I want us to do a remote-controlled 1:14 climbing buggy on mecanum wheels, so it drives forwards and sideways and spins on the spot. It's for kids of about eight and up who are bored with ordinary RC cars. Plan on 100,000 a year. It should look like a scale open off-road buggy: a cabin you can see into, a spare on the back, and bodywork with edges thin enough to look right close up.

It has to fit a 320 x 210 x 155 mm space in the box and weigh under 750 g. They'll drive it over carpet, wooden floors and dry garden paths, so expect dust, grit and fluff, but no water. They'll also run it into skirting boards at full speed. I want it to get over stones 20 mm high, so keep 20 mm free under the axles and let each axle rise at least 20 mm against the body. When it's parked the body should stand level, not sag or lean. On a flat floor it should do at least 3 km/h, it should climb a 15 degree ramp without the motors overheating, and a charge should last 30 minutes of hard driving.

It runs on 3.7 V. The battery comes out of the car to charge. For toy safety the battery compartment must only open with a tool, and the screw must stay with its cover when it's undone. The handset is a separate project and talks 2.4 GHz. Everything else is up to you.

The designer's answer:

**What the ramp, the stone and the wall ask for**

I plan on 650 g, or 6.4 N, and a wheel of 85 mm.

- 15° ramp: 6.4 × sin 15° = 1.65 N. Per wheel that is 1.65 / 4 × 42.5 = 17.5 mN m, held for minutes. Mecanum rollers push at 45°, so the grip needed is √2 × tan 15° = 0.38.
- 20 mm stone: a wheel carrying 1.6 N rolls up over a lever of √(42.5² − 22.5²) = 36 mm, so 58 mN m for a moment.
- Skirting board: I allow 120 N in one suspension link, an estimate still to be tested.

**Two live axles under a short tub**

Each mecanum wheel needs its own motor. The first question is where four motors go.

| Choice | Taken | Alternative, and why it loses |
|---|---|---|
| Wheel carrier | Two rigid axles, each a closed case with two motors | Four swing arms: four gearcases in eight halves, against two in four |
| Motors | In the axles, crosswise | In the tub: four jointed shafts that must follow 27 mm of travel, beside a cell and a board |
| Cell | Across the tub | Lengthwise: 71.6 mm between the arms' hinge barrels, less two 1.5 mm walls and a 68 mm cell, leaves 0.6 mm for leads |
| Rollers per wheel | Eight | Six of the same size: the axle drops 1.8 mm at each hand-over, not 0.7 |
| Springs | Preloaded against a stop | No preload: the body sinks 1.5 N / 0.4 N/mm = 3.8 mm of strut, about 10 mm at the wheel |

Wheelbase is 200 mm and track 144 mm.

**A round wheel made of eight barrels**

The rollers stand at 45° on a ring of 35 mm radius, 15 mm thick in the middle and 11.8 at the ends. At hand-over the axle stands at 35 cos 22.5° + 3.7 + 5.8 = 41.8 mm, against 42.5 on a roller's middle. The cradles' claws then clear the floor by only about 1 mm.

With 32 rollers a car we make 3.2 million a year, so nothing in them is screwed. Each turns on a 2 mm steel pin, which lies in blind slots of its cradle. The slots are staked shut over grooves in the pin, and that ties the two claws together. Two hub shells clamp eight cradles.

**44.8 to 1 beside the motor**

Size 130 motors lie 22 mm inboard of the wheel axis. Three spur stages of module 0.5 (8:28, 10:32, 9:36) give 3.5 × 3.2 × 4 = 44.8.

| At one wheel | Needed | Available |
|---|---|---|
| Steady, 15° ramp | 17.5 mN m | 0.7 × 44.8 × 0.73 = 23 mN m |
| Moment, 20 mm stone | 58 mN m | 2.5 × 44.8 × 0.73 = 82 mN m, taken as 80, stalled on a full cell |

There is no slip clutch, so the last teeth see the full stall: 80 / 9 = 8.9 N. The nine-tooth acetal pinion is weakest, its teeth loaded over 4.4 mm of their width, 1.13 high and 0.71 thick at the root: 6 × 8.9 × 1.13 / (4.4 × 0.71²) = 27 MPa. Acetal yields near 60, so it bears one stall; for repeated ones the sharp root needs a fillet and an endurance test. Every mesh pairs nylon with acetal, since unlike plastics wear less on each other. Collars on the output shaft take the rollers' side thrust on the case's walls before the gear's faces can touch.

**Links that let the axle rise and twist**

One wide upper arm holds the axle by an 8 mm ball, and two lower links stop it from rolling over. The struts have 10 mm of stroke. Over it the arm swings 30.4° at the rear and 32.5° at the front. The rear ball rises 36.1 × (sin 11.0° + sin 19.4°) = 19 mm, and the axle's own tilt brings the wheel to about 27 mm; the front reaches about 29. At mid-travel the axle can twist until ears on the ball stop it at 12° each way, or 144 × sin 12° = 30 mm between the wheels.

Link eyes sit between a lug and a cheek, so their screws are held at both ends. The 120 N knock gives about 120 / 10.6 = 11 MPa across a nylon eye.

The springs are fitted at 5.2 N (rear) and 4.8 N (front). The body takes 1.5 N of that, so all four struts stand fully open and the body is level.

**Pieces, materials and processes**

At 100,000 a year moulds pay for nearly everything. They ask for draft, even walls near 1.5 mm and a clear parting. Slides core the cross holes.

| Pieces | Material | Process |
|---|---|---|
| Tub, cover, door, cockpit, steering wheel, spare, axle cases, ball caps, cage halves, cradles, strut caps, barrels and feet | ABS | Injection moulding |
| Upper arms, lower links, bull bar, first gears, output shafts | PA6 | Injection moulding |
| Pinions, second gears | Acetal | Injection moulding |
| Hub shells | PC | Injection moulding |
| Roller cores, sleeves | PP, TPE | Moulding, then overmoulding |
| Roof, bonnet, side panels | Aluminium 5052-H32, 0.5 mm | Blanking, pressing, tumbling and painting |
| Strut rods | Steel C10C, nickelled | Cold heading |
| Gear, roller and arm pins | Stainless 304 | Cut wire; roller pins grooved, arm pins headed |
| Springs | Stainless 304 | Coiling |
| Receiver board | FR4 | Etching, placing, reflow |

The panels are metal for their edge: 0.5 mm of aluminium weighs about as much as 1.2 mm of ABS and looks like sheet bodywork. Blanked edges can cut a child's fingers, so the panels are tumbled after pressing until every edge is rounded and free of burrs, and only then painted. The model draws these edges square, as they leave the press. Before release the painted panels must still be tested for sharp edges to EN 71-1.

**Power and wires**

Bought parts are the motors, a protected 18650 pack of 1,200 mAh, the slide switch, connectors, capacitors, the aerial, ties, screws, and the battery door's clip and insert. Four stalled motors draw 4 × 1.2 = 4.8 A; the controller limits the total to 5 A and the pack gives 6 A. Each motor also has its own resettable fuse.

Four 1 mm wires loop from the tub to each axle, tied at both ends. Inside the axle a 1 mm guard wall keeps them off the pinions.

**Building and opening it**

1. Lay the motors in the upper case, dome down, and tie their wires. Add gears, pins and shafts, then close with the lower case and six screws.
2. Seat the upper arm's ball under its cap.
3. Screw the board into the tub, pin both arms to it and plug in the motors.
4. Fit the finished body from above, with four screws from below.
5. Add links, struts and wheels, then the battery and its door.

A wheel comes off with one screw. A worn roller means a new cradle with it, because the pin is staked.

**Check against the brief**

| Target | Verdict |
|---|---|
| Forwards, sideways, spinning | Met: four driven wheels, neighbours of opposite hand |
| 320 × 210 × 155 mm | Met: 285 × 184 × 137 |
| Under 750 g | Met by estimate: 650 g |
| 20 mm under the axles | Met: 41.8 − 19.1 = 22.7 mm at hand-over, about 21 with the axle fully risen and tilted |
| Each axle rises 20 mm | Met on travel: about 27 rear, 29 front; at a crawl it goes unused when both wheels climb together (see below) |
| Over a 20 mm stone | To be tested: the torque suffices at 1.6 N a wheel, and barely at the 2.2 N that twists the axle: 2.2 × 36 = 79 mN m against 80 on a full cell, but only 80 × 3.7 / 4.2 = 70 at 3.7 V. The load can double if another wheel lifts, to 3.2 × 36 = 115 mN m, and then the other motors must help. They must push anyway, as a lone wheel would need a grip of √2 × 36 / 22.5 = 2.3. Their push has to be worked out, and stronger motors fitted if it falls short |
| Body level when parked | Met: struts on their stops |
| Thin bodywork edges | Met: 0.5 mm sheet, its edges still to be tested for sharpness |
| 3 km/h | Met at 3.7 V: 4.65 unloaded, 4.65 × (1 − 0.7 / 2.2) = 3.2 at rated torque |
| 15° ramp, steady | Met on torque; grip of 0.38 and the motors' heat in the closed case to be tested |
| 30 minutes | Met at rated torque throughout: 1.2 Ah / (4 × 0.45 A) = 40 min; repeated stalls shorten it, to be tested |
| 3.7 V, battery charged outside | Met |
| Tool-only door, screw retained | Met: captive M2 screw with a clip |
| 2.4 GHz handset | Radio fitted; link to be tested |
| Skirting-board knocks | To be tested |
| Carpet | Open: the claws touch (see below) |
| Dust, grit and fluff | To be tested: the closed case is the gears' only seal, and the roller pins have none |

Weak spots still open:

- The level stance costs suspension at a crawl. Moving both struts takes about 5.2 × 10 / 27 = 1.9 N at each wheel, but of the 1.6 N there about 1.1 N is the wheel and its half of the axle. An axle that climbs with both wheels therefore lifts the body with it. Springs with less preload, nearer the body's 1.5 N, must be worked out; they will yield sooner at speed, but at a crawl any preload that holds the body level still lifts it. A lone wheel on a stone twists the axle instead. Per degree it rises 1.26 mm, while its strut's foot rises 0.67 mm and swings 0.40 mm back, which shortens the leaning strut by only 0.67 × 0.66 − 0.40 × 0.75 = 0.14 mm. That takes about 5.2 × 0.14 / 1.26 = 0.6 N of extra load, and another wheel lifts only when 1.6 N has shifted.
- The struts have no damping; if the car bounces, the rods need damping grease.
- A twisted axle also steers, by an estimated 0.6° per degree; flatter lower links would lessen it.
- On deep carpet the claws will touch, once the rollers sink about 1 mm. The brief asks for carpet, so the claws must be shortened or the rollers' ends made fuller.

design.py (build123d, millimetres) builds the pieces and their assembly, and ends with product, the parts list, where each made piece names the folder of its shop programs. Its other words: bodies: what moves as one, the first standing still; joins: how the copies of a body hold; joints: a tree, each at 0 in the pose drawn; flexible: thin and springy; stops: copies that meet at the end of a range; loops: pins that close a linkage; couples: gears, screws, belts and cables; rolls: how it runs on the floor; springs: their two ends; cables: drawn only; order: each copy with the way it comes from, and how far; show: about six seconds of the product at work; along: threaded on before the wire is fixed; yearly: how many are made in a year; spec: the ratings, loads, sizes and flows of such a product; drives: what moves each axis. Part 1 of 3:

FILE: design.py
"""Radio-controlled 1:14 climbing buggy on four mecanum wheels. X forward, Y left, Z up."""

import functools
import itertools
import math

from build123d import *


# ---- General
WALL = 1.5
DRAFT = 1.0
PIN_D = 2.0  # steel pins of rollers, gears and upper arms
PIN_RUN, PIN_SLIP, PIN_TIGHT, PIN_KNURL = 2.2, 2.06, 1.97, 3  # a running bore, a guiding one, a gripping one in ABS, and the knurl's length
PIN_HEAD_D, PIN_HEAD_H, LEAD_IN = 3, 0.6, 0.3
SMALL_SCREW, SMALL_PILOT, SMALL_CLEAR = 1.7, 1.35, 2.0
SCREW, PILOT, CLEAR, HEAD_ROOM = 2.0, 1.6, 2.3, 4.3
WHEEL_SCREW, WHEEL_PILOT, WHEEL_CLEAR = 2.6, 2.05, 2.9
WHEELBASE, TRACK = 200, 144
X, Y, Z = Vector(1, 0, 0), Vector(0, 1, 0), Vector(0, 0, 1)
BOTH = (1, -1)

# ---- Wheel: z runs outward along the axle, from the wheel's middle
ROLLERS, ROLLER_RING, ROLLER_ANGLE = 8, 35, 45
ROLLER_R, ROLLER_END_R, ROLLER_EDGE, ROLLER_HALF = 7.5, 5.9, 0.7, 14  # full enough at the ends to keep the claws off the floor
SLOTS, SLOT_W, SLOT_FLOOR, SLOT_BAND = 8, 1.7, 6.4, 2.2
CORE_R, CORE_FLANGE_R, CORE_HALF = 3.2, 4.6, 15.6
END_FLOAT, ROLLER_PIN_L, PIN_GROOVE_D, PIN_GROOVE = 0.25, 38, 1.6, (16.9, 17.85)  # a groove near each end, from the pin's middle
POST_RING, POST_D, POST_ANGLE = 21.6, 3.8, 140.5  # the post's angle is counted in the cradle, whose roller stands at 90
EYE_D, EYE_HALF, TAIL_W = 7.2, 3.5, 3.0
# Claws: x along the rim, y from the axle, z outward, width, thickness. Their roots stay clear of the next roller as it sinks under load
LONG_CLAW = [(-14.2, 18.2, -0.6, 5.2, 4.6), (-11.4, 21.7, 2.2, 7.5, 5.6), (-8.1, 25.6, 6.7, 8.2, 5.2), (-4, 29.2, 11.6, 7.8, 4.8), (0.9, 32, 15.5, 7.4, 4.4),
             (5.9, 33.5, 17.6, 7.2, 4.4), (10.2, 34.3, 16.5, 7.2, 4.7), (13, 34.5, 13.3, 7, 5), (14.5, 34.5, 11.4, 6, 4.2), (15.2, 34.6, 10.5, 3.6, 2.4)]
SHORT_CLAW = [(-14.4, 18.6, 0.2, 5, 4.2), (-13.5, 20.8, -1.8, 6, 5), (-13.5, 23.2, -4.4, 6.4, 4.9), (-14.4, 27.6, -8.6, 7.2, 4.8), (-14.3, 31.6, -11.5, 7.6, 4.8),
              (-13.1, 34.8, -12.7, 7.4, 4.9), (-12.9, 36.8, -12.8, 6.2, 4.4), (-12.9, 37.8, -12.8, 3.6, 2.6)]
CLAW_ROOT = [(-19.6, 14.6), (-14.4, 11.4), (-8.2, 18, 3), (-8.2, 22.6, 1.5), (-15.6, 22, 2), (-17.6, 19.2, 4)]
HUB_WALL, HUB_FACE, HUB_DOME, HUB_DOME_R, HUB_VALLEY, LOBE_R = 1.3, 14.4, 16.4, 15.5, 18, 3.3
HUB_RIBS, DRUM_R, WELL_R, WELL_FLOOR = 16, 14, 3.6, -5.4
INNER_DOME, HUB_SCREW_SEAT = 15, 5.7
HEX_AF, HEX_DEPTH = 7, 6  # wheel seat
ROLLER_PHASE = {"rear left": 120, "rear right": 120, "front left": 90, "front right": 90}  # as the wheels stand, from +X toward +Z

# ---- Gear train: 8:28, 10:32 and 9:36 at module 0.5, 44.8 to 1
MODULE, PRESSURE, SHIFT, BACKLASH, CENTRE_PLAY, GEAR_BORE, PINION_BORE = 0.5, 20, 0.3, 0.03, 0.05, 2.1, 1.95
PINION_TOOTH, WHEEL_TOOTH = (0.9, 1.35), (1.1, 1.25)  # head and foot in modules: long teeth stay in contact as the pins take up their play
STAGES = [(8, 28), (10, 32), (9, 36)]
CENTRES = [MODULE * (a + b) / 2 + CENTRE_PLAY for a, b in STAGES]
RATIO = math.prod(b / a for a, b in STAGES)
MOTOR_X = 22  # inboard of the axle
FIRST_X = MOTOR_X - CENTRES[0]
SECOND_X = (CENTRES[2] ** 2 - CENTRES[1] ** 2 + FIRST_X ** 2) / (2 * FIRST_X)
SECOND_DROP = math.sqrt(CENTRES[2] ** 2 - SECOND_X ** 2)
GEAR_IN, GEAR_STEP, GEAR_OUT = 1.2, 4.6, 7.6  # from the car's middle
FIRST_OUT = GEAR_OUT - 0.3  # the first gear's end float takes the gate's scar on its thrust boss
FINAL_IN, FINAL_OUT, FINAL_ROOM, SECOND_WAIST, SECOND_END = 16.2, 20.6, 0.8, 10.8, 21
FIRST_PIN_L, SECOND_PIN_L = 19, 46.5
MOTOR_D, MOTOR_FLATS, MOTOR_CAN, MOTOR_CAP, MOTOR_BOSS, MOTOR_TAIL, MOTOR_SHAFT_L = 20.1, 15.1, 20, 5, 6.1, 10, 8  # size 130 motor
MOTOR_FACE, MOTOR_TAB_X = 9.9, 7.6
SHAFT_D, SHAFT_ROOT_D, THRUST_IN, THRUST_OUT = 9.6, 10.3, 15.4, 22.75  # the collars bear on the case's walls before the teeth can
SHAFT_END = TRACK / 2 - HUB_FACE
SHAFT_TIP = SHAFT_END + HEX_DEPTH - 0.6  # the gate's scar stays off the socket's floor, so the wheel seats on the shoulder

# ---- Axle case: x toward the middle of the car, z from the parting
TUBE_R, TUBE_END = 8.3, 51
TUBE_RINGS = [0, 4, 8, 30.5, 34.5, 38.5, 42.5, 46.5]
BARREL_R, BARREL_END, STEP_H, STEP_END = 12, 35, 8.8, 43
HUMP_H, HUMP_END, HUMP_STUDS = 15.5, 19.5, [-13.2, -4.4, 4.4, 13.2]
BOSS_Y, BOSS_R = 18, 9.5
CASE_SCREWS, CASE_POST, LONG_SCREW_L = [(10.7, 46.2, 3.8), (36.6, 11, 2)], (-1.2, 11.3, 2), 8  # x, y and the thickness under the head: two pairs in ears, and a pair in posts between the shafts
JOURNAL_Y, MOTOR_WALL_Y, WIRE_EXIT_Y = 23.8, 8.9, -4.5
AXLE_TIE = Vector(29.6, WIRE_EXIT_Y, 1.5)
GUARD_X, GUARD_T, GUARD_Y, GUARD_LAP = 25.2, 1, 7.6, 3  # a wall that keeps the wires and their tie off the pinions, and reaches past the parting

# ---- Suspension, in the axle's coordinates
BALL, BALL_D, NECK_D, BALL_PLAY, CAP_H, CAP_SCREW_Y = Vector(27, 0, 15), 8, 4.6, 0.12, 5, 9.4
TWIST, EAR_D, EAR_REACH, EAR_ROOM = 12, 3.6, 6.2, 2.8  # two ears on the ball end the axle's twist
ARM_HINGE, ARM_HALF, ARM_CHEEK, ARM_PIN_L = Vector(61, 0, 27), 8, 3.6, 23
LINK_AXLE, LINK_TUB, LINK_EYE_R = Vector(38.4, 26, -3.2), Vector(61, 21, 15.8), 3.8
STRUT_FOOT = Vector(11.7, 38.2, 13.6)
STRUT_TOP_X, STRUT_TOP_Y = {"rear": -51, "front": 44.5}, 33.5  # in the car's coordinates
SHOULDER_L, EYE_W = 5, 3.8
LINK_SHOULDER, LINK_LUG, LINK_CHEEK, LINK_W = 3.4, 5.2, 2, 7  # each eye lies between a lug and a cheek: a knock on a wheel puts 120 N into a link
STRUT_SHOULDER, STRUT_LUG = 3.6, 6.2
LINK_SCREW, STRUT_SCREW = (LINK_LUG - 0.2, LINK_SHOULDER, SHOULDER_L + LINK_CHEEK, 2.5), (STRUT_LUG - 0.2, STRUT_SHOULDER, SHOULDER_L, 3.2)  # thread's length, shoulder, its length, head's radius
STRUT_OPEN, STROKE = {"rear": 50, "front": 56}, 10  # between the eyes; at rest the struts stand fully open, and so hold the body level
CAP_EYE_R, COLLAR_R, COLLAR_TOP, COLLAR_END, SPRING_SEAT, GUIDE_TOP, GUIDE_END = 4.8, 5.7, 5.2, 10, 15, 18, 25.5  # from the upper eye
FOOT_EYE_R, FOOT_SEAT, FOOT_TOP, ROD_TIP, SPIGOT_R = 4, 9, 14, 6.5, 3.7  # from the lower eye
ROD_D, ROD_TIGHT, ROD_HEAD_D, ROD_HEAD_H = 2, 1.97, 3.6, 1
SPRING_D, SPRING_WIRE, SPRING_COILS, SPRING_FREE = 9.4, 0.7, 8, {"rear": 39, "front": 44}  # 0.4 N/mm: 5.2 and 4.8 N as fitted, of which the body's weight takes 1.5

# ---- Tub and cover
TUB_FLOOR, TUB_SEAM, TUB_RIM, TUB_X, TUB_Y, BOX_X, BOX_Y = 54, 59.5, 76, 34, 30, 29, 40.3
BOX_GROOVES, GROOVE_PITCH = 11, 4.7
LEG_X, LEG_Y = 35.6, 35.7
BAY_REAR, BAY_FRONT, BAY_Y, BAY_ROOF, DOOR_T = -27, 1, 38.2, 74.3, 1.4
CELL_D, CELL_L, CELL_X, CELL_Z = 18.6, 68, -16.2, 64.85  # protected 18650 cell
DOOR_SCREW_X, DOOR_TAB_Y, DOOR_TAB_W, DOOR_TONGUE = -30.3, 10, 7, 7  # the tongue's half width
DOOR_SCREW_L, DOOR_NECK_D, DOOR_NECK_L, CLIP_D, CLIP_T, INSERT_D, INSERT_L = 8, 1.5, 5, 4, 0.4, 3, 4  # captive M2 screw, its DIN 6799 clip and brass insert
BOARD_AT, BOARD_L, BOARD_W, BOARD_T = Vector(17.8, 0, 64), 27, 55, 1.2
BOARD_HOLES, BOARD_RESTS = [(9.7, 23.5), (9.8, -10.2)], [(-10.5, 24.5), (-11.8, -19), (11.5, -25.5)]
SWITCH_AT, SWITCH_TRAVEL, SWITCH_PITCH = (0, 23.6), 4, 4.7  # on the board
MOTOR_SOCKETS, LEAD_PADS, LEAD_Y = {"front": (9.8, -1.6), "rear": (9.8, -18.8)}, {1: -1, -1: -5.6}, 18.8  # on the board
AERIAL_AT = (10.6, 12.6)  # on the board
TUB_TIE, LEAD_TIE, WIRE_D, LEAD_D = Vector(30, 16.5, 77.7), Vector(5, LEAD_Y, 70.2), 1.0, 1.3
CABLE_TIE_BUNDLE, CABLE_TIE_W, CABLE_TIE_T, CABLE_TIE_HEAD_L, CABLE_TIE_HEAD_W, CABLE_TIE_HEAD_H = 2.6, 2.5, 1, 5, 4.7, 3.6
PLUG_AT, PLUG_W, PLUG_T = Vector(-2.1, -13, 62.1), 10.2, 5.2  # the battery's plug and socket meet here
FLANGE_TOP, COVER_TOP, COVER_Y, TOWER_UNDER = 77.6, 94.5, 27.5, 83.5
TOWER_END = {"rear": -56, "front": 49.5}
SLIDER_X, SLIDER_ROOT, SLIDER_Y, SLIDER_Z, SLIDER_D = 28.5, (34, 38.8), 46.3, 78, 3.4
RAIL_Y, REAR_RAIL_Z, FRONT_RAIL_Z, RAIL_H, RAIL_END = 20, 89, 96.6, 5.5, 85
TAIL_POST, NOSE_POST = Vector(-93, RAIL_Y, 100.8), Vector(77.5, RAIL_Y, 105.4)
BUMPER_Z = FRONT_RAIL_Z + 2.2

# ---- Body
BAR_D = 3.6
NODES = dict(tail=(-93, 20, 103.4), c_foot=(-75.5, 23.8, 104.8), hip=(-51, 33.4, 106), b_foot=(-41.5, 35.2, 106.6), waist=(-27, 37.3, 106.6), a_foot=(9, 37.3, 107),
             cowl=(28, 36.6, 107.6), wing=(49, 31, 109.4), nose=(77.5, 20, 108.2), b_top=(-44, 26.3, 131.8), a_top=(-1.5, 26.8, 129.9), sill_rear=(-27, 37.3, 82.4), sill_front=(27, 37.3, 83))
BARS = [("tail", "c_foot", "hip", "b_foot", "waist", "a_foot", "cowl", "wing", "nose"), ("c_foot", "b_top", "a_top", "cowl"), ("b_foot", "b_top"), ("a_foot", "a_top"), ("hip", "sill_rear", "sill_front", "wing")]
SHEET = 0.5
ROOF_SCREWS = [(-41.5, 18, 134.7), (-6, 19.8, 133.3)]
BONNET_SCREWS = [(34, 27.5, 111.6), (71, 17.5, 113.4)]
PANEL_ARMS = [(26.3, 131.5), (26.7, 129.9), (34.9, 108), (22.4, 108.4)]  # y and z where the arms under those screws leave the cage
SIDE_SCREWS = [(-46, 37.2, 104), (-1.2, 40.2, 103.8), (-26, 40.2, 82.6), (26, 40.2, 83.4), (49, 34.3, 108.4)]
COCKPIT_SCREWS = [(-83, 19.6, 103.4), (19, 34.6, 103.2)]
DECK_Z, CABIN_FLOOR, TRIM_WALL, SEAT_X, SEAT_Y = 105.6, 97, 1.2, -35.5, 19.5
COLUMN_AT, COLUMN_TILT, COLUMN_D = Vector(5.5, SEAT_Y, 108), 25, 2.8
SPARE_BACK, SPARE_TILT, SPARE_R, SPARE_W, SPARE_RIM, SPARE_LUGS, SPARE_SPOKES = Vector(-109.2, 0, 100.6), 50, 31.2, 15.2, 12.8, 32, 6
BUMPER_BAR_D, LAMP_Y, LAMP_R, LAMP_Z = 2.6, 7.2, 4.3, 105.5
HOOP, WING_LOOP = [(87.8, 17.8, 99), (99.4, 9.6, 114.2)], [(98.2, 10.5, 112.6), (89.6, 32.4, 115.8), (88.2, 22.2, 100.2)]
SPARE_AXIS = Vector(-math.cos(math.radians(SPARE_TILT)), 0, math.sin(math.radians(SPARE_TILT)))
COLUMN_AXIS = Vector(-math.cos(math.radians(COLUMN_TILT)), 0, math.sin(math.radians(COLUMN_TILT)))
ROLLER_AXIS = Vector(math.sin(math.radians(ROLLER_ANGLE)), 0, math.cos(math.radians(ROLLER_ANGLE)))
ROLLER_CENTRE, THRUST_FACE = Vector(0, ROLLER_RING, 0), CORE_HALF + END_FLOAT
CUT, KEEP = Mode.SUBTRACT, Mode.INTERSECT


# ================================================================ Features that many pieces share
def polar(radius, degrees):
    return radius * math.cos(math.radians(degrees)), radius * math.sin(math.radians(degrees))


def lean(height, draft=DRAFT):
    return abs(height) * math.tan(math.radians(draft))


def outline(points, inset=0.0):
    """A face on XY through corners (x, y) or (x, y, radius), drawn in by inset."""
    if sum(a[0] * b[1] - a[1] * b[0] for a, b in zip(points, [*points[1:], points[0]])) < 0:
        points = points[::-1]
    corners = []
    for before, here, after in zip([points[-1], *points], points, [*points[1:], points[0]]):
        into, onward = (Vector(*here[:2]) - Vector(*before[:2])).normalized(), (Vector(*after[:2]) - Vector(*here[:2])).normalized()
        place = Vector(*here[:2]) + Z.cross(into + onward) * (inset / (1 + into.dot(onward)))
        radius = max(here[2] - math.copysign(1, into.cross(onward).Z) * inset, 0.3) if len(here) > 2 else 0
        corners.append((place, into, onward, radius))
    runs = []
    for place, into, onward, radius in corners:
        reach = radius * math.tan(math.radians(into.get_angle(onward)) / 2)
        runs.append((place - into * reach, place + onward * reach, into))
    edges = []
    for (start, end, into), (following, _, _) in zip(runs, [*runs[1:], runs[0]]):
        if (end - start).length > 1e-6:
            edges.append(Edge.make_tangent_arc(start, into, end))
        edges.append(Edge.make_line(end, following))
    return Face(Wire(edges))


def rectangle(x0, x1, y0, y1, radius=0):
    return [(x, y, radius) if radius else (x, y) for x, y in ((x0, y0), (x1, y0), (x1, y1), (x0, y1))]


def both_sides(points):
    """A symmetric outline from its half at positive y."""
    return [*points, *((p[0], -p[1], *p[2:]) for p in points[::-1] if p[1])]


def pad(points, z0, z1, inset=0.0, draft=DRAFT):
    """A plan outline at z0, extruded with draft to z1."""
    return Solid.make_loft([outline(points, inset).outer_wire().moved(Pos(Z=z0)), outline(points, inset + lean(z1 - z0, draft)).outer_wire().moved(Pos(Z=z1))], ruled=True)


def box(x0, x1, y0, y1, z0, z1):
    return Solid.make_box(abs(x1 - x0), abs(y1 - y0), abs(z1 - z0), Plane((min(x0, x1), min(y0, y1), min(z0, z1))))


def along_y(points, y0, y1, inset=0.0):
    """An outline (x, z), extruded from y0 to y1."""
    return Solid.extrude(Plane.XZ.offset(-y0) * outline(points, inset), Y * (y1 - y0))


def along_x(points, x0, x1, inset=0.0):
    """An outline (y, z), extruded from x0 to x1."""
    return Solid.extrude(Plane.YZ.offset(x0) * outline(points, inset), X * (x1 - x0))


def frame(at, axis):
    return Plane(Vector(at), z_dir=Vector(axis)).location


def turned(points, at=(0, 0, 0), axis=Z):
    """An outline (radius, height), revolved about an axis."""
    return Solid.revolve(Plane.XZ * outline(points), 360, Axis.Z).moved(frame(at, axis))


def peg(at, axis, d, length, draft=0.7):
    """A boss, or the core pin of a hole: d across at its root."""
    return turned([(0, 0), (d / 2, 0), (d / 2 - lean(length, draft), length), (0, length)], at, axis)


def pilot(at, axis, d, depth):
    """A cored hole for a tapping screw, from its mouth inward, with a lead-in."""
    return turned([(0, -0.2), (d / 2 + 0.3, -0.2), (d / 2 + 0.3, 0), (d / 2 + 0.03, 0.3), (d / 2 - 0.03, depth), (0, depth)], at, axis)


def counterbore(seat, axis, head, shank, depth):
    """Room for a screw whose head lies on seat and looks along axis."""
    return turned([(0, -2.9), (shank / 2, -2.9), (shank / 2, 0), (head / 2, 0), (head / 2 + lean(depth, 0.7), depth), (0, depth)], seat, axis)


def window(at, normal, across, depth):
    """A square hole in a sloping wall, where the mould's halves shut on each other."""
    return box(-across / 2, across / 2, -across / 2, across / 2, -depth, 0.5).moved(Plane(at, x_dir=Y, z_dir=normal).location)


def bar(a, b, d):
    a, b = Vector(a), Vector(b)
    return Solid.make_cylinder(d / 2, (b - a).length, Plane(a, z_dir=b - a))


def knuckle(at, d):
    return Solid.make_sphere(d / 2).moved(Location(Vector(at), (20, 35, 0)))


def bent_bar(points, d, radius):
    """A round bar along a line with rounded corners."""
    with BuildLine() as path:
        FilletPolyline(*points, radius=radius)
    line = path.wire()
    return Solid.sweep(Face(Wire.make_circle(d / 2, Plane(line @ 0, z_dir=line % 0))), line)


def loose_eye(at, radius):
    """An eye across Y, before its bore."""
    return turned([(0, -EYE_W / 2), (2.7, -EYE_W / 2), (radius - 0.1, -1.3, 0.6), (radius, 0), (radius - 0.1, 1.3, 0.6), (2.7, EYE_W / 2), (0, EYE_W / 2)], at, Y)


def waisted_bore(at, shoulder):
    """Narrowest in its middle, so that the eye tilts 18 degrees on its shoulder screw."""
    waist = shoulder / 2 + 0.1
    return turned([(0, -3), (waist + 1, -3), (waist, 0), (waist + 1, 3), (0, 3)], at, Y)


def gear_teeth(teeth, shift, z0, z1):
    """Involute teeth, one of them on +X."""
    pitch, angle, (head, foot) = MODULE * teeth / 2, math.radians(PRESSURE), PINION_TOOTH if shift > 0 else WHEEL_TOOTH
    base, root, tip = pitch * math.cos(angle), pitch - MODULE * (foot - shift), pitch + MODULE * (head + shift)

    def half(radius):
        roll = math.acos(min(base / radius, 1))
        return math.degrees((math.pi / 2 + 2 * shift * math.tan(angle) - BACKLASH / MODULE) / teeth + math.tan(angle) - angle - math.tan(roll) + roll)

    low, step = max(base, root), 360 / teeth
    flank = (low, 0.55 * low + 0.45 * tip, tip)
    edges = []
    for k in range(teeth):
        rise, fall = ([polar(r, k * step + side * half(r)) for r in flank] for side in (-1, 1))
        toe, heel, following = (polar(root, k * step + a) for a in (-half(low), half(low), step - half(low)))
        edges += [Edge.make_three_point_arc(*rise), Edge.make_line(rise[2], fall[2]), Edge.make_three_point_arc(*fall[::-1]), Edge.make_line(heel, following)]
        if low > root:
            edges += [Edge.make_line(toe, rise[0]), Edge.make_line(fall[0], heel)]
    return Solid.extrude(Face(Wire(edges)).moved(Pos(Z=z0)), Z * (z1 - z0))


def hexagon(across_flats):
    return [polar(across_flats / math.sqrt(3), 60 * k) for k in range(6)]


# ================================================================ Wheel
def roller_radius(along):
    return ROLLER_R - (ROLLER_R - ROLLER_END_R) * (along / ROLLER_HALF) ** 2


def ride_height(phase):
    """Of the axle, when a roller stands at that angle."""
    off = math.radians((phase + 90 + 180 / ROLLERS) % (360 / ROLLERS) - 180 / ROLLERS)
    slope = abs(math.sin(off)) * ROLLER_AXIS.X
    return round(max(ROLLER_RING * math.cos(off) + slope * u / 10 + roller_radius(u / 10) * math.sqrt(1 - slope ** 2) for u in range(round(10 * (ROLLER_HALF - ROLLER_EDGE / 2)))), 2)


def make_roller_core():
    half = [(PIN_RUN / 2, 0), (PIN_RUN / 2 + 0.14, CORE_HALF), (2.3, CORE_HALF), (CORE_FLANGE_R, CORE_HALF - 0.35, 0.8), (CORE_FLANGE_R, ROLLER_HALF - 0.03), (CORE_R, ROLLER_HALF - 0.06)]
    with BuildPart() as core:
        add(turned(both_sides(half)))
    return core.part


def make_roller_sleeve():
    with BuildPart() as sleeve:
        with BuildSketch(Plane.XZ) as section:
            with BuildLine():
                ThreePointArc((ROLLER_END_R, -ROLLER_HALF), (ROLLER_R, 0), (ROLLER_END_R, ROLLER_HALF))
                Polyline((ROLLER_END_R, ROLLER_HALF), (0, ROLLER_HALF), (0, -ROLLER_HALF), (ROLLER_END_R, -ROLLER_HALF))
            make_face()
            fillet(section.vertices().group_by(Axis.X)[-1], ROLLER_EDGE)
        revolve(axis=Axis.Z)
        add(make_roller_core(), mode=CUT)
        add(peg((0, 0, -CORE_HALF), Z, 2 * CORE_R - 1, 2 * CORE_HALF, 0), mode=CUT)
        for end in BOTH:  # tread slots run out toward both ends
            with PolarLocations(0, SLOTS, start_angle=180 / SLOTS):
                add(pad(rectangle(SLOT_FLOOR - 0.1, ROLLER_R + 1, -SLOT_W / 2 + 0.1, SLOT_W / 2 - 0.1), end * ROLLER_HALF, end * SLOT_BAND / 2, inset=-0.15, draft=0.7), mode=CUT)
    return sleeve.part


def steel_pin(length):
    with BuildPart() as pin:
        Cylinder(PIN_D / 2, length, align=(Align.CENTER, Align.CENTER, Align.MIN))
        chamfer(pin.edges().filter_by(GeomType.CIRCLE), LEAD_IN)
    return pin.part


def headed_profile(length):
    radius, head = PIN_D / 2, PIN_HEAD_D / 2
    return [(0, -PIN_HEAD_H), (head - 0.2, -PIN_HEAD_H), (head, 0.2 - PIN_HEAD_H), (head, 0), (radius, 0), (radius, length - LEAD_IN), (radius - LEAD_IN, length), (0, length)]


def headed_pin(length):
    """From the underside of its head along z."""
    with BuildPart() as pin:
        add(turned(headed_profile(length)))
    return pin.part


def roller_pin_half(play=0.0):
    """From the pin's middle to its end, as (radius, along)."""
    radius, root, end, (start, stop) = PIN_D / 2 + play, PIN_GROOVE_D / 2 + play, ROLLER_PIN_L / 2 + 2 * play, PIN_GROOVE
    return [(radius, start + play), (root, start + play), (root, stop - play), (radius, stop - play), (radius, end - LEAD_IN), (radius - LEAD_IN, end), (0, end)]


def make_roller_pin():
    with BuildPart() as pin:
        add(turned(both_sides(roller_pin_half())))
    return pin.part


def claw(rows, across):
    """A loft through rounded sections; across(tangent) gives the way of each section's width."""
    centres = [Vector(*r[:3]) for r in rows]
    sections = []
    for k, (centre, row) in enumerate(zip(centres, rows)):
        ahead, behind = centres[min(k + 1, len(rows) - 1)] - centre, centre - centres[max(k - 1, 0)]
        tangent = sum((v.normalized() for v in (ahead, behind) if v.length), Vector()).normalized()
        wide = across(tangent)
        plane = Plane(centre, x_dir=wide - tangent * wide.dot(tangent), z_dir=tangent)
        quarter = [(0.5, 0), (0.465, 0.32), (0.31, 0.485)]
        ring = [*quarter, (0, 0.5), *((-a, b) for a, b in quarter[::-1])]
        ring += [(-a, -b) for a, b in ring[1:-1]]
        points = [plane.from_local_coords((a * row[3], b * row[4], 0)) for a, b in ring[3:] + ring[:3]]
        sections.append(Wire([Edge.make_spline(points, periodic=True, parameters=list(range(len(points) + 1)))]))
    return Solid.make_loft(sections)


@functools.cache
def make_cradle_a():
    """Holds one roller of the rear left and front right wheels."""
    post = (*polar(POST_RING, POST_ANGLE), 0)
    with BuildPart() as cradle:
        add(claw(LONG_CLAW, lambda tangent: Z.cross(tangent)))
        add(claw(SHORT_CLAW, lambda tangent: ROLLER_AXIS.cross(tangent)))
        add(turned(both_sides([(0, EYE_HALF), (EYE_D / 2 - 0.1, EYE_HALF), (EYE_D / 2, 0)]), post))
        add(pad(both_sides([(DRUM_R - 2.4, TAIL_W / 2, 0.8), (DRUM_R + 0.6, TAIL_W / 2, 2), (POST_RING - 1.4, 3.1)]), -1.4, 1.4, draft=0).rotate(Axis.Z, POST_ANGLE))  # tail that keys it to the hub
        add([pad(CLAW_ROOT, 0, way * (EYE_HALF - 0.3), draft=1.5) for way in BOTH])
        add(turned([(0, -EYE_HALF - 1), (POST_D / 2 + 0.16, -EYE_HALF - 1), (POST_D / 2 + 0.08, 0), (POST_D / 2 + 0.16, EYE_HALF + 1), (0, EYE_HALF + 1)], post), mode=CUT)
        add([peg(ROLLER_CENTRE, ROLLER_AXIS, 2 * CORE_FLANGE_R + 2, THRUST_FACE, 0), box(-7, 7, -5.6, 6, -THRUST_FACE, -9).moved(Location(ROLLER_CENTRE, (0, ROLLER_ANGLE, 0)))], mode=CUT)  # thrust faces
        add(turned(both_sides(roller_pin_half(0.02)), ROLLER_CENTRE, ROLLER_AXIS), mode=CUT)  # the pin lies in blind slots that are staked shut over it, and its grooves tie the claws together
        pocket = pad(rectangle(-4.6, 4.6, -0.95, 0.95, 0.9), 16, 0, inset=-0.2) & along_y([(-5, 0.3), (-1.6, 0.5, 4), (5, 8.6), (5, 17), (-5, 17)], -2, 2)
        add(pocket.moved(Location((-11.5, 21.4, 0), (0, 0, 52))), mode=CUT)
    return cradle.part


def make_cradle_b():
    """Holds one roller of the rear right and front left wheels."""
    with BuildPart() as cradle:
        add(make_cradle_a())
        mirror(about=Plane.YZ, mode=Mode.REPLACE)
    return cradle.part


def hub_body(inset=0.0, dome=HUB_DOME):
    """A shell's lobed drum and dome, open toward the wheel's middle."""
    star = [corner for k in range(ROLLERS) for corner in ((*polar(POST_RING + 5.2, 360 / ROLLERS * k), LOBE_R + 0.2), (*polar(HUB_VALLEY, 360 / ROLLERS * (k + 0.5)), 3))]
    with BuildPart() as body:
        add(pad(star, EYE_HALF - bool(inset), HUB_FACE - inset, inset))
        add(turned([(0, 10), (HUB_DOME_R - inset, 10), (HUB_DOME_R - inset - 0.2, dome - inset - 0.3, 0.8), (0, dome - inset)]))
    return body.part


def hub_shell(dome):
    with BuildPart() as shell:
        add(hub_body(0, dome))
        add(hub_body(HUB_WALL, dome), mode=CUT)
        with PolarLocations(POST_RING, ROLLERS):
            add(peg((0, 0, HUB_FACE - 0.5), -Z, 2 * LOBE_R - 0.7, HUB_FACE - 0.5 - EYE_HALF))
        with PolarLocations(0, HUB_RIBS, start_angle=180 / HUB_RIBS):
            add(box(WELL_R + 0.9, DRUM_R + 0.4, -0.55, 0.55, dome - 3.8, dome - 0.9))
    return shell.part


def make_outer_hub():
    with BuildPart() as hub:
        add(hub_shell(HUB_DOME))
        add(turned([(DRUM_R - 1.6, HUB_DOME - 0.9), (DRUM_R - 1.3, -2), (DRUM_R - 0.2, -2), (DRUM_R + 0.5, HUB_DOME - 0.9)]))  # drum
        with PolarLocations(0, ROLLERS):
            add(along_x([(-TAIL_W / 2 - 0.06, 1.6), (TAIL_W / 2 + 0.06, 1.6), (TAIL_W / 2 + 0.12, -1.6), (TAIL_W / 2 + 0.4, -2.1), (-TAIL_W / 2 - 0.4, -2.1), (-TAIL_W / 2 - 0.12, -1.6)], DRUM_R - 2.5, DRUM_R + 1), mode=CUT)
        with PolarLocations(POST_RING, ROLLERS):
            add(turned([(0, EYE_HALF + 0.5), (POST_D / 2 + 0.07, EYE_HALF + 0.5), (POST_D / 2 - 0.02, -EYE_HALF - 0.5), (POST_D / 2 - 0.3, -EYE_HALF - 0.8), (0, -EYE_HALF - 0.8)]))
            add(peg((0, 0, HUB_FACE + 0.1), -Z, 3.4, HUB_FACE - EYE_HALF - 1.4), mode=CUT)
            add(pilot((0, 0, -EYE_HALF - 0.8), Z, SMALL_PILOT + 0.05, 6), mode=CUT)
        add(peg((0, 0, HUB_DOME - 0.7), -Z, 2 * (WELL_R + HUB_WALL) + 0.6, HUB_DOME - 0.7 - WELL_FLOOR + 1.6))  # well of the wheel screw
        add(turned([(0, WELL_FLOOR), (WELL_R - 0.2, WELL_FLOOR), (WELL_R + 0.2, HUB_DOME - 0.9), (WELL_R + 1.2, HUB_DOME + 0.1), (0, HUB_DOME + 0.1)]), mode=CUT)
        add(peg((0, 0, WELL_FLOOR + 1), -Z, WHEEL_CLEAR, 4, 0), mode=CUT)
    return hub.part


def make_inner_hub():
    """Drawn with its face toward +z, like the outer shell."""
    dome, seat = INNER_DOME, 1.6 - WELL_FLOOR
    with BuildPart() as hub:
        add(hub_shell(dome))
        with PolarLocations(POST_RING, ROLLERS):
            add(peg((0, 0, HUB_SCREW_SEAT), Z, 3.6, HUB_FACE, -0.7), mode=CUT)
            add(peg((0, 0, EYE_HALF - 0.1), Z, POST_D + 0.1, 1, 0), mode=CUT)  # takes the post's tip
            add(peg((0, 0, EYE_HALF), Z, SMALL_CLEAR, 3, 0), mode=CUT)
        add(peg((0, 0, dome - 0.7), -Z, 11.4, dome - 0.7 - seat))
        add(pad(hexagon(HEX_AF + 0.26), HUB_FACE, HUB_FACE - HEX_DEPTH, draft=0.6), mode=CUT)
        add(peg((0, 0, HUB_FACE), Z, SHAFT_D + 0.3, 2, -20), mode=CUT)
        add(peg((0, 0, seat - 1), Z, WHEEL_CLEAR, 4, 0), mode=CUT)
    return hub.part


# ================================================================ Gear train: z from the car's middle outward
def make_pinion():
    floor, top = MOTOR_FACE - MOTOR_SHAFT_L, GEAR_OUT + 0.3
    with BuildPart() as pinion:
        add(gear_teeth(STAGES[0][0], SHIFT, GEAR_STEP - 0.4, top))
        add(peg((0, 0, GEAR_STEP - 0.4), -Z, 5.2, GEAR_STEP - 0.4 - floor + 1, 0))  # hub that grips the shaft
        add(turned([(0, 0), (0.5, 0), (0.5, floor), (PINION_BORE / 2, floor), (PINION_BORE / 2, top - LEAD_IN), (PINION_BORE / 2 + 0.3, top + 0.1), (0, top + 0.1)]), mode=CUT)  # the shaft stops on the vented floor
    return pinion.part


def make_first_gear():
    with BuildPart() as gear:
        add(gear_teeth(STAGES[0][1], -SHIFT, GEAR_STEP, FIRST_OUT))
        add(gear_teeth(STAGES[1][0], SHIFT, GEAR_IN, GEAR_STEP))
        add([peg((0, 0, FIRST_OUT), Z, 4.6, 0.25, 0), peg((0, 0, GEAR_IN), -Z, 3.7, 0.3, 0)])  # thrust bosses
        add(turned([(2.6, FIRST_OUT + 0.1), (2.7, FIRST_OUT - 1), (4.9, FIRST_OUT - 1), (5, FIRST_OUT + 0.1)]), mode=CUT)
        add(peg((0, 0, 0), Z, GEAR_BORE, 10, 0), mode=CUT)
    return gear.part


def make_second_gear():
    top = GEAR_STEP - 0.6
    with BuildPart() as gear:
        add(gear_teeth(STAGES[1][1], -SHIFT, GEAR_IN + 0.2, top))
        add(peg((0, 0, GEAR_IN), Z, 4.6, 0.2, 0))
        add(peg((0, 0, top), Z, 5.95, FINAL_IN - FINAL_ROOM - top, 0.55))  # sleeve past the motor
        add(gear_teeth(STAGES[2][0], SHIFT, FINAL_IN - FINAL_ROOM, SECOND_END))
        add(turned([(3, GEAR_IN), (3.1, GEAR_IN + 1.5), (5.8, GEAR_IN + 1.5), (5.9, GEAR_IN)]), mode=CUT)
        add([peg((0, 0, SECOND_WAIST), Z * way, GEAR_BORE, SECOND_WAIST, -0.55) for way in BOTH], mode=CUT)  # cored from both ends
    return gear.part


def make_first_gear_pin():
    return steel_pin(FIRST_PIN_L)


def make_second_gear_pin():
    return steel_pin(SECOND_PIN_L)


def shaft_radius(y):
    return (SHAFT_ROOT_D + (SHAFT_D - SHAFT_ROOT_D) * (y - THRUST_OUT) / (SHAFT_END - THRUST_OUT)) / 2


def make_output_shaft():
    with BuildPart() as shaft:
        add(gear_teeth(STAGES[2][1], -SHIFT, FINAL_IN, FINAL_OUT))
        add(turned([(0, THRUST_IN), (5.2, THRUST_IN), (5.2, FINAL_IN + 1), (6.1, FINAL_IN + 1), (6, THRUST_OUT), (SHAFT_ROOT_D / 2, THRUST_OUT), (SHAFT_D / 2, SHAFT_END), (0, SHAFT_END)]))
        add(pad(hexagon(HEX_AF + 0.12), SHAFT_END, SHAFT_TIP - 0.4, draft=0.6))
        add(pad(hexagon(HEX_AF), SHAFT_TIP - 0.4, SHAFT_TIP, draft=40))
        add(peg((0, 0, THRUST_IN - 0.1), Z, 6.8, SHAFT_END - THRUST_IN - 4.5, 0.8), mode=CUT)
        add(pilot((0, 0, SHAFT_TIP), -Z, WHEEL_PILOT, 8), mode=CUT)
    return shaft.part


# ================================================================ Axle case
def case_lobe(profile, end, end_at_top, inset):
    """A side outline (x, z), run along the axle and ended with draft."""
    top = max(p[1] for p in profile)
    ends = [(end, 0), (end_at_top, top), (end_at_top - 0.5, top + 4)]
    with BuildPart() as lobe:
        add(along_y(both_sides(profile), -end - 1, end + 1, inset))
        add(along_x(both_sides([*((-y, z) for y, z in ends), *ends[::-1]]), -20, 45, inset), mode=KEEP)
    return lobe.part


@functools.cache
def case_body(upper, inset=0.0):
    """The skin of a case half, or with inset the room in it. Both halves are drawn with their dome up."""
    back, shoulder = MOTOR_X + BARREL_R, 12.6 if upper else 14
    with BuildPart() as body:
        add(turned(both_sides([(0, TUBE_END - inset + 0.15), (TUBE_R - inset, TUBE_END - inset - 0.1, 0.6)]), axis=Y))
        add(case_lobe([(-1, 0), (-0.5, 7), (8, BARREL_R - 0.4, 6), (back - 0.3, BARREL_R + 0.2, BARREL_R - 0.3), (back + 0.1, 0)], BARREL_END + 0.2, BARREL_END - 0.3, inset))
        add(case_lobe([(1, 0), (2, 6), (6, STEP_H, 3), (back - 0.9, STEP_H, 5), (back - 0.5, 0)], STEP_END, STEP_END - 0.6, inset))
        add(case_lobe([(-6.2, 0), (-5, shoulder, 3), (13, shoulder, 3), (18, 5), (18.5, 0)], 28, 24.6, inset))
        add(case_lobe([(-6.5, 0), (-5.4, 12.5), (-3.6, HUMP_H, 1), (3.4, HUMP_H, 1), (6.5, 9), (7, 0)], HUMP_END + 2, HUMP_END - 2.2, inset))
        for side in BOTH:
            dome = [(0, 3), (BOSS_R, 3), (BOSS_R, 9.3), (6.2, 10.2), (5.6, 11.4), (3.5, 11.7), (3.1, 12.6), (0, 12.9)]
            add(turned([(0, 2), (BOSS_R - inset, 2), (BOSS_R - inset, 9.3 - inset), (0, 11.4 - inset)] if inset else dome, (0, side * BOSS_Y, 0), -X))
        if upper:
            add(pad(rectangle(7, 20.5, -11.5, 11.5, 2), 14, 10.6 - inset, inset=-inset, draft=8), mode=CUT)
        else:
            reach = MODULE * STAGES[1][1] / 2 + 0.8 + WALL
            add(case_lobe([(SECOND_X - reach - 0.4, 0), (SECOND_X - reach, SECOND_DROP + reach, reach - 0.3), (SECOND_X + reach, SECOND_DROP + reach, reach - 0.3), (SECOND_X + reach + 0.4, 0)], 7, 6.3, inset))  # sump of the second gears
        add(box(-20, 45, -60, 60, -25, -bool(inset)), mode=CUT)
    return body.part


def bulkhead(x0, x1, y, thick=1.5):
    """A cross wall, thinnest at the parting."""
    return pad(rectangle(x0, x1, y - thick / 2, y + thick / 2), 0, 19.5, draft=-0.6)


def motor_outline(grow):
    """The can's section with play, as (x, z), opening toward the parting."""
    radius, flat = MOTOR_D / 2 + grow, MOTOR_FLATS / 2 + grow
    with BuildSketch(Plane.XZ) as section:
        with Locations((MOTOR_X, 0)):
            Circle(radius)
            Rectangle(3 * radius, 2 * flat, mode=KEEP)
    return section.sketch


def seat_mouth(x, width, y0, y1, z=0.0):
    """The lead-in of a seat into which a pin or a motor is lowered."""
    half = width / 2 + LEAD_IN
    return along_y([(x - half - 0.1, z - 0.1), (x - half + 0.6, z + 0.6), (x + half - 0.6, z + 0.6), (x + half + 0.1, z - 0.1)], y0, y1)


REAR_WALL_Y = MOTOR_FACE + MOTOR_CAN + MOTOR_CAP + 0.95


def case_half(upper):
    ring = turned([(7.5, -0.7), (TUBE_R + 0.45, -0.45), (TUBE_R + 0.45, 0.45), (7.5, 0.7)], axis=Y) & box(-10, 10, -2, 2, 0, 10)
    with BuildPart() as case:
        add(case_body(upper))
        with Locations(*[(0, y, 0) for y in sorted({side * y for y in TUBE_RINGS for side in BOTH})]):
            add(ring)
        add([pad(rectangle(x - 5, x + 2.8, side * y - 2.8, side * y + 2.8, 2.6), 0, LONG_SCREW_L - ear + 1.6 if upper else ear) for x, y, ear in CASE_SCREWS for side in BOTH])
        notches = [pad(rectangle(-12, -8.5, side * BOSS_Y + y - 0.6, side * BOSS_Y + y + 0.6), 11, math.sqrt(BOSS_R ** 2 - y * y) - 1) for y in (-5.7, -1.9, 1.9, 5.7) for side in BOTH]
        add([case_body(upper, WALL), *notches], mode=CUT)
        with BuildPart(mode=Mode.PRIVATE) as walls:
            add([bulkhead(3.5, FIRST_X + 3, 0), *(bulkhead(x0, x1, side * y) for side in BOTH for x0, x1, y in (
                (FIRST_X - 2.1, MOTOR_X + (0.5 if upper else 4.6), MOTOR_WALL_Y), (-12, 3.4, THRUST_IN - 1.15), (-12, 36, JOURNAL_Y), (MOTOR_X - 6.6, MOTOR_X + 6.6, REAR_WALL_Y)))])
            add([peg((CASE_POST[0], side * CASE_POST[1], 0), Z, 5 if upper else 6.4, HUMP_H, -0.6) for side in BOTH])
            for side in BOTH:  # over and under the second pin's ends
                y = side * (SECOND_END + 1.8)
                add(bulkhead(SECOND_X - 0.7, SECOND_X + 3, y, 2.6) if upper else pad(rectangle(SECOND_X - 2.4, SECOND_X + 2.4, y - 1.5, y + 1.5), SECOND_DROP - 1.2, 19, draft=-0.6))
            add(case_body(upper, WALL / 2), mode=KEEP)
            for side in BOTH:
                extrude(motor_outline(0.08).moved(Pos(Y=side * (MOTOR_FACE + 0.2))), MOTOR_CAN, dir=Y * side, mode=CUT)
        add(walls.part)
        seats = [peg((FIRST_X, -FIRST_PIN_L / 2 - 0.5, 0), Y, PIN_D + 0.04, FIRST_PIN_L + 1, 0), seat_mouth(FIRST_X, PIN_D, -FIRST_PIN_L / 2 - 0.5, FIRST_PIN_L / 2 + 0.5)]
        for side in BOTH:  # gear pocket, motor bosses and journals
            seats += [turned([(0, FINAL_IN - FINAL_ROOM - 0.2), (9.8, FINAL_IN - FINAL_ROOM), (9.8, FINAL_OUT + FINAL_ROOM), (0, FINAL_OUT + FINAL_ROOM + 0.2)], axis=Y * side),
                      peg((MOTOR_X, side * 7, 0), Y * side, MOTOR_BOSS + 0.1, 4, 0), peg((MOTOR_X, side * (REAR_WALL_Y - 1.5), 0), Y * side, MOTOR_TAIL + 0.2, 3, 0),
                      turned([(0, THRUST_OUT + 0.2), (shaft_radius(THRUST_OUT) + 0.1, THRUST_OUT + 0.2), (shaft_radius(TUBE_END + 1) + 0.1, TUBE_END + 1), (0, TUBE_END + 1)], axis=Y * side)]
            seats += [seat_mouth(MOTOR_X, d + 0.1, side * (y - 1), side * (y + 1)) for d, y in ((MOTOR_BOSS, MOTOR_WALL_Y), (MOTOR_D, JOURNAL_Y), (MOTOR_TAIL, REAR_WALL_Y))]
        add(seats, mode=CUT)
    return case.part


def pivot_lug(at, z0, side, inner, thick):
    """A lug across the pivot at, from inner outward in y, that stands on the height z0."""
    way = math.copysign(1, at.Z - z0)
    with BuildPart() as lug:
        add(along_y([(at.X - 3.5, z0), (at.X - 3, at.Z + way * 3, 2.8), (at.X + 3, at.Z + way * 3, 2.8), (at.X + 3.5, z0)], side * (inner - 1), side * (inner + thick + 1)))
        add(pad(rectangle(at.X - 5, at.X + 5, side * inner, side * (inner + thick)), z0, at.Z + way * 4, -lean(at.Z - z0, 0.6), 0.6), mode=KEEP)
    return lug.part


def clevis(at):
    """Where the lug and the cheek round a link's eye begin in y."""
    return [(abs(at.Y) - SHOULDER_L / 2 - LINK_LUG, LINK_LUG), (abs(at.Y) + SHOULDER_L / 2, LINK_CHEEK)]


def pivot_pilot(at, side, thick):
    return pilot((at.X, side * (abs(at.Y) - SHOULDER_L / 2), at.Z), Y * -side, WHEEL_PILOT, thick + 0.3)


def clevis_holes(at, side):
    return [pivot_pilot(at, side, LINK_LUG), peg(on_side(at, side), Y * side, LINK_SHOULDER + 0.1, SHOULDER_L, 0)]


def ball_room():
    """The upper arm's ball, the funnel in which its neck swings, and the wedges in which its ears rock."""
    root, end = EAR_D / 2 + BALL_PLAY, EAR_REACH + 0.5
    corner = Vector(EAR_REACH, EAR_D / 2).rotate(Axis.Z, TWIST + 0.2)
    tip = root + (corner.Y - root) * end / corner.X
    with BuildPart() as room:
        add(along_x(both_sides([(-end - 0.1, 0), (-end, tip), (0, root), (end, tip), (end + 0.1, 0)]), -EAR_ROOM, EAR_ROOM).moved(Pos(BALL)))
        add(Solid.make_sphere(BALL_D / 2 + BALL_PLAY).moved(frame(BALL, X)))
        add(turned([(0, 1), (2.75, 1), (3.3, 2.5), (5.2, 6.8), (0, 6.8)], BALL, X))
    return room.part


BRACKET = both_sides([(BALL.X - 5.6, 9, 1.5), (BALL.X - 2.2, CAP_SCREW_Y + 2.8, 2.4), (BALL.X + 2.6, CAP_SCREW_Y + 2.8, 2.4), (BALL.X + 4.6, 8, 2.4)])


def hump_stud(y):
    """A dummy screw head."""
    with BuildPart() as stud:
        with Locations((-0.2, y, HUMP_H)):
            add([turned([(1.5, -0.3), (2.2, -0.3), (2.1, 0.45), (1.6, 0.45)]), box(-1.8, 1.8, -0.35, 0.35, -0.3, 0.3), box(-0.35, 0.35, -1.8, 1.8, -0.3, 0.3)])
    return stud.part

def make_upper_case():
    reach, back = PIN_D / 2 - 0.3 - SECOND_DROP, BRACKET[0][0]
    with BuildPart() as case:
        add(case_half(True))
        with BuildPart(mode=Mode.PRIVATE) as lugs:
            add([pad(BRACKET, BALL.Z, 5, draft=-DRAFT), *(pivot_lug(STRUT_FOOT, 8, side, STRUT_FOOT.Y - SHOULDER_L / 2 - STRUT_LUG, STRUT_LUG) for side in BOTH)])
            add([along_y([(back - 2.8, 10.3), (back - 0.8, BALL.Z - 0.3), (back + 0.5, BALL.Z - 0.3), (back + 0.5, 10.3)], y - 0.55, y + 0.55) for y in (-4.2, 0, 4.2)])  # gussets behind the ball
            add(case_body(True, WALL / 2), mode=CUT)
        fingers = [pad(rectangle(SECOND_X - 0.7, SECOND_X + 0.9, y - 0.75, y + 0.75), 0, reach, draft=0.6) for y in (0, SECOND_END + 1.25, -SECOND_END - 1.25)]  # their hollow tips carry the second pin
        guard = pad(rectangle(GUARD_X, GUARD_X + GUARD_T, -GUARD_Y, GUARD_Y), -GUARD_LAP, BARREL_R - WALL, draft=-0.6)
        add([*lugs.solids(), *map(hump_stud, HUMP_STUDS), *fingers, guard, peg((13.5, 0, 10.3), Z, 1.8, 0.8, 5)])
        holes = [ball_room(), peg((SECOND_X, -SECOND_PIN_L / 2, -SECOND_DROP), Y, PIN_D + 0.06, SECOND_PIN_L, 0),
                 along_x([(WIRE_EXIT_Y - 1.7, -1), (WIRE_EXIT_Y - 1.5, 3, 0.8), (WIRE_EXIT_Y + 1.5, 3, 0.8), (WIRE_EXIT_Y + 1.7, -1)], MOTOR_X + 8, MOTOR_X + 14)]
        for side in BOTH:
            holes += [pivot_pilot(STRUT_FOOT, side, STRUT_LUG), pilot((BALL.X, side * CAP_SCREW_Y, BALL.Z), -Z, SMALL_PILOT, 7.5),
                      along_y([(MOTOR_X - 4.2, 6), (MOTOR_X - 4, 10.2), (MOTOR_X + 2, 10.2), (MOTOR_X + 2.2, 6)], side * (JOURNAL_Y - 1.5), side * (JOURNAL_Y + 1.5))]  # wire way
            holes += [turned([(0, -0.1), (1.9, -0.1), (1.85, 0.6), (PILOT / 2 + 0.2, 0.6), (PILOT / 2 + 0.03, 0.8), (PILOT / 2 - 0.03, LONG_SCREW_L - ear + 0.7), (0, LONG_SCREW_L - ear + 0.7)], (x, side * y, 0))
                      for x, y, ear in (*CASE_SCREWS, CASE_POST)]
        add(holes, mode=CUT)
    return case.part


def make_lower_case():
    pivot, inside = Vector(LINK_AXLE.X, LINK_AXLE.Y, -LINK_AXLE.Z), WALL - TUBE_R
    screws = [(x, side * y, 0) for x, y, _ in (*CASE_SCREWS, CASE_POST) for side in BOTH]
    seat = [(SECOND_X - 1.15, -1), (SECOND_X - 1.02, SECOND_DROP + 1.02, 1), (SECOND_X + 1.02, SECOND_DROP + 1.02, 1), (SECOND_X + 1.15, -1)]  # of the second pin
    tongue = [(inside - 0.4, 0), (inside + 0.12, 0), (inside + 0.25, -1), (inside + 1, -1), (inside + 1.1, 4), (inside - 0.4, 3.4)]  # laps the outer seam
    with BuildPart() as case:
        add(case_half(False))
        with BuildPart(mode=Mode.PRIVATE) as lugs:
            for (inner, thick), side in itertools.product(clevis(pivot), BOTH):
                add([pivot_lug(pivot, 0, side, inner, thick), pad(rectangle(MOTOR_X + 7, pivot.X, side * (inner + thick / 10), side * (inner + thick * 0.9)), 0, 5.6)])
            add(case_body(False, WALL / 2), mode=CUT)
        add([*lugs.solids(), *(peg(at, -Z, 3.65, 0.5, 3) for at in screws)])  # spigots that locate the upper half
        add([along_y(tongue, -4.5, 4.5), *(along_y(tongue, side * (BOSS_Y + BOSS_R + 1), side * (TUBE_END - 2.5)) for side in BOTH)])
        holes = [along_y(seat, -SECOND_PIN_L / 2 - 0.2, SECOND_PIN_L / 2 + 0.2), seat_mouth(SECOND_X, 2.3, -1, 1), *(peg(Vector(at) - Z, Z, CLEAR - 0.1, 5, 0) for at in screws)]
        for side in BOTH:
            holes += [*clevis_holes(pivot, side), peg(on_side(Vector(CASE_POST), side), Z, HEAD_ROOM - 0.2, HUMP_H, -0.6),
                      seat_mouth(SECOND_X, 2.1, side * SECOND_END, side * (SECOND_PIN_L / 2 - 0.3), SECOND_DROP - 1.2)]
        add(holes, mode=CUT)
    return case.part


def make_ball_cap():
    with BuildPart() as cap:
        add(pad(BRACKET, BALL.Z, BALL.Z + CAP_H))
        fillet(cap.faces().sort_by(Axis.Z)[-1].edges(), 0.5)
        add([ball_room(), pad(rectangle(BALL.X - 1.9, BALL.X + 1.5, -3.6, 3.6, 1.2), BALL.Z + 1, BALL.Z + CAP_H + 0.1)], mode=CUT)  # with a window over the ball
        for side in BOTH:
            add(peg((BALL.X, side * CAP_SCREW_Y, BALL.Z + CAP_H + 0.1), -Z, 3.7, CAP_H - 1.5), mode=CUT)
            add(peg((BALL.X, side * CAP_SCREW_Y, BALL.Z - 1), Z, SMALL_CLEAR, 4, 0), mode=CUT)
    return cap.part


# ================================================================ Suspension
ARM_NECK = BALL + X * 7.5  # where the arm starts to rise


def make_upper_arm():
    rise = ARM_HINGE - ARM_NECK
    slope = Plane(ARM_NECK, x_dir=rise, z_dir=rise.cross(Y)).location
    plan = both_sides([(-1.2, 2.6, 1), (7, ARM_HALF - 1.2, 4), (rise.length - 1, ARM_HALF - 0.3)])
    with BuildPart() as arm:
        add(knuckle(BALL, BALL_D))
        add(turned(both_sides([(0, EAR_REACH + 0.05), (EAR_D / 2, EAR_REACH)]), BALL, Y))
        add(turned([(0, 1), (NECK_D / 2, 1), (NECK_D / 2, 3.6), (2.5, 6.6), (1.9, 8.6), (0, 8.6)], BALL, X))  # the neck grows with the moment of a knock from the side
        for face in BOTH:
            add(pad(plan, 0, face * 2.3, draft=8).moved(slope))
        for face in BOTH:
            for side in BOTH:
                add(pad([(5.5, side * 0.8), (8.5, side * (ARM_HALF - 3), 1), (rise.length - 5, side * (ARM_HALF - 2.2), 1), (rise.length - 5, side * 0.8)], face * 0.8, face * 2.6, inset=0.7, draft=-28).moved(slope), mode=CUT)
        add(turned(both_sides([(0, ARM_HALF + 0.05), (3.2, ARM_HALF)]), ARM_HINGE, Y))
        add(turned(both_sides([(0, ARM_HALF + 0.1), (PIN_RUN / 2 + 0.5, ARM_HALF + 0.1), (PIN_RUN / 2 + 0.09, ARM_HALF - LEAD_IN), (PIN_RUN / 2, 0)]), ARM_HINGE, Y), mode=CUT)
        add(peg(BALL + Z * (BALL_D / 2 + 0.1), -Z, 2.2, BALL_D / 2 + 1.6), mode=CUT)  # cores the ball
    return arm.part


def make_arm_pin():
    return headed_pin(ARM_PIN_L)


LINK_L = math.hypot(LINK_TUB.X - LINK_AXLE.X, LINK_TUB.Z - LINK_AXLE.Z)
LINK_SET = LINK_TUB.Y - LINK_AXLE.Y


def make_lower_link():
    """From its eye on the axle along x; the other eye is set over in y."""
    far, shank = Vector(LINK_L, LINK_SET, 0), LINK_EYE_R + 0.4
    with BuildPart() as link:
        add(along_x(both_sides([(-8, LINK_W / 2 - 0.3), (-6, LINK_W / 2), (2, LINK_W / 2)]), 2, LINK_L - 2))
        add(pad([(2, 1.3), (shank, 1.5), (LINK_L - shank, LINK_SET + 1.5), (LINK_L - 2, LINK_SET + 1.3), (LINK_L - 2, LINK_SET - 1.3), (LINK_L - shank, LINK_SET - 1.5), (shank, -1.5), (2, -1.3)], -4, 4, draft=0), mode=KEEP)
        for eye in (Vector(), far):
            add(loose_eye(eye, LINK_EYE_R))
        for eye in (Vector(), far):
            add(waisted_bore(eye, LINK_SHOULDER), mode=CUT)
        for k in range(4):  # dimples on both faces
            x = LINK_L / 2 + (k - 1.5) * 5.4
            for face in BOTH:
                add(peg((x, LINK_SET * (x - shank) / (LINK_L - 2 * shank) + face * 2.4, 0), Y * -face, 3.1, 1.7, 8), mode=CUT)
    return link.part


ROD_L = {end: length - ROD_TIP - GUIDE_TOP for end, length in STRUT_OPEN.items()}  # under its head
CAP_FLOOR = GUIDE_TOP - ROD_HEAD_H - STROKE


def make_strut_cap():
    """The strut hangs along -z from the middle of this eye."""
    with BuildPart() as cap:
        add(turned([(0, -COLLAR_TOP + 0.8), (COLLAR_R - 1.2, -COLLAR_TOP), (COLLAR_R, -COLLAR_TOP - 0.8), (COLLAR_R, -COLLAR_END + 0.1), (0, -COLLAR_END + 0.1)]))
        add(pad([polar(COLLAR_R + 0.5, 60 * k) for k in range(6)], 0, -COLLAR_END - 1, draft=0), mode=KEEP)
        add(loose_eye((0, 0, 0), CAP_EYE_R))
        add(along_y([(-3.8, -1.5), (3.8, -1.5), (3.6, -COLLAR_TOP - 0.5), (-3.6, -COLLAR_TOP - 0.5)], -1.2, 1.2))
        add(waisted_bore((0, 0, 0), STRUT_SHOULDER), mode=CUT)
        add(peg((0, 0, -COLLAR_END), Z, 7.68, COLLAR_END - CAP_FLOOR, 0), mode=CUT)
    return cap.part


def make_strut_barrel():
    with BuildPart() as barrel:
        add(turned([(2.2, -CAP_FLOOR), (3.5, -CAP_FLOOR), (3.8, -CAP_FLOOR - 0.3), (3.8, -COLLAR_END + 0.1), (4.9, -COLLAR_END + 0.1), (4.8, -SPRING_SEAT), (SPIGOT_R + 0.1, -SPRING_SEAT),
                    (SPIGOT_R - 0.1, -GUIDE_END + 0.5), (SPIGOT_R - 0.6, -GUIDE_END), (PIN_RUN / 2, -GUIDE_END), (PIN_RUN / 2, -GUIDE_TOP), (2.0, -GUIDE_TOP)]))
    return barrel.part


def strut_rod(end):
    """From the underside of its head along -z; the tip is knurled."""
    with BuildPart() as rod:
        add(turned([(0, ROD_HEAD_H), (ROD_HEAD_D / 2, ROD_HEAD_H, 0.3), (ROD_HEAD_D / 2, 0), (ROD_D / 2, 0), (ROD_D / 2, LEAD_IN - ROD_L[end]), (ROD_D / 2 - LEAD_IN, -ROD_L[end]), (0, -ROD_L[end])]))
    return rod.part


def make_strut_rod():
    return strut_rod("rear")


def make_front_strut_rod():
    return strut_rod("front")


def make_strut_foot():
    """Rises along z from the middle of the lower eye."""
    with BuildPart() as foot:
        add(turned([(0, 3), (1.6, 3), (2.4, FOOT_SEAT - 3), (5.1, FOOT_SEAT - 1.8), (5.1, FOOT_SEAT - 0.02), (SPIGOT_R, FOOT_SEAT), (SPIGOT_R, FOOT_TOP - 0.5), (SPIGOT_R - 0.5, FOOT_TOP - 0.05), (0, FOOT_TOP)]))
        add(loose_eye((0, 0, 0), FOOT_EYE_R))
        add(waisted_bore((0, 0, 0), STRUT_SHOULDER), mode=CUT)
        add(turned([(0, ROD_TIP), (ROD_TIGHT / 2, ROD_TIP), (ROD_TIGHT / 2, FOOT_TOP - 0.4), (ROD_TIGHT / 2 + 0.5, FOOT_TOP + 0.1), (0, FOOT_TOP + 0.1)]), mode=CUT)
    return foot.part


AXLE = {"rear": Pos(-WHEELBASE / 2, 0, ride_height(ROLLER_PHASE["rear left"])), "front": Location((WHEELBASE / 2, 0, ride_height(ROLLER_PHASE["front left"])), (0, 0, 180))}
WAY = {"rear": -1, "front": 1}


def point(place, local):
    return (place * Pos(Vector(local))).position


def on_side(at, side):
    return Vector(at.X, side * abs(at.Y), at.Z)


def hard_point(end, local, side=1):
    """A point of the suspension in the car's coordinates."""
    return on_side(point(AXLE[end], local), side)


def strut_top(end):
    foot, top = hard_point(end, STRUT_FOOT), Vector(STRUT_TOP_X[end], STRUT_TOP_Y)
    return top + Z * (foot.Z + math.sqrt(STRUT_OPEN[end] ** 2 - (top.X - foot.X) ** 2 - (top.Y - foot.Y) ** 2))
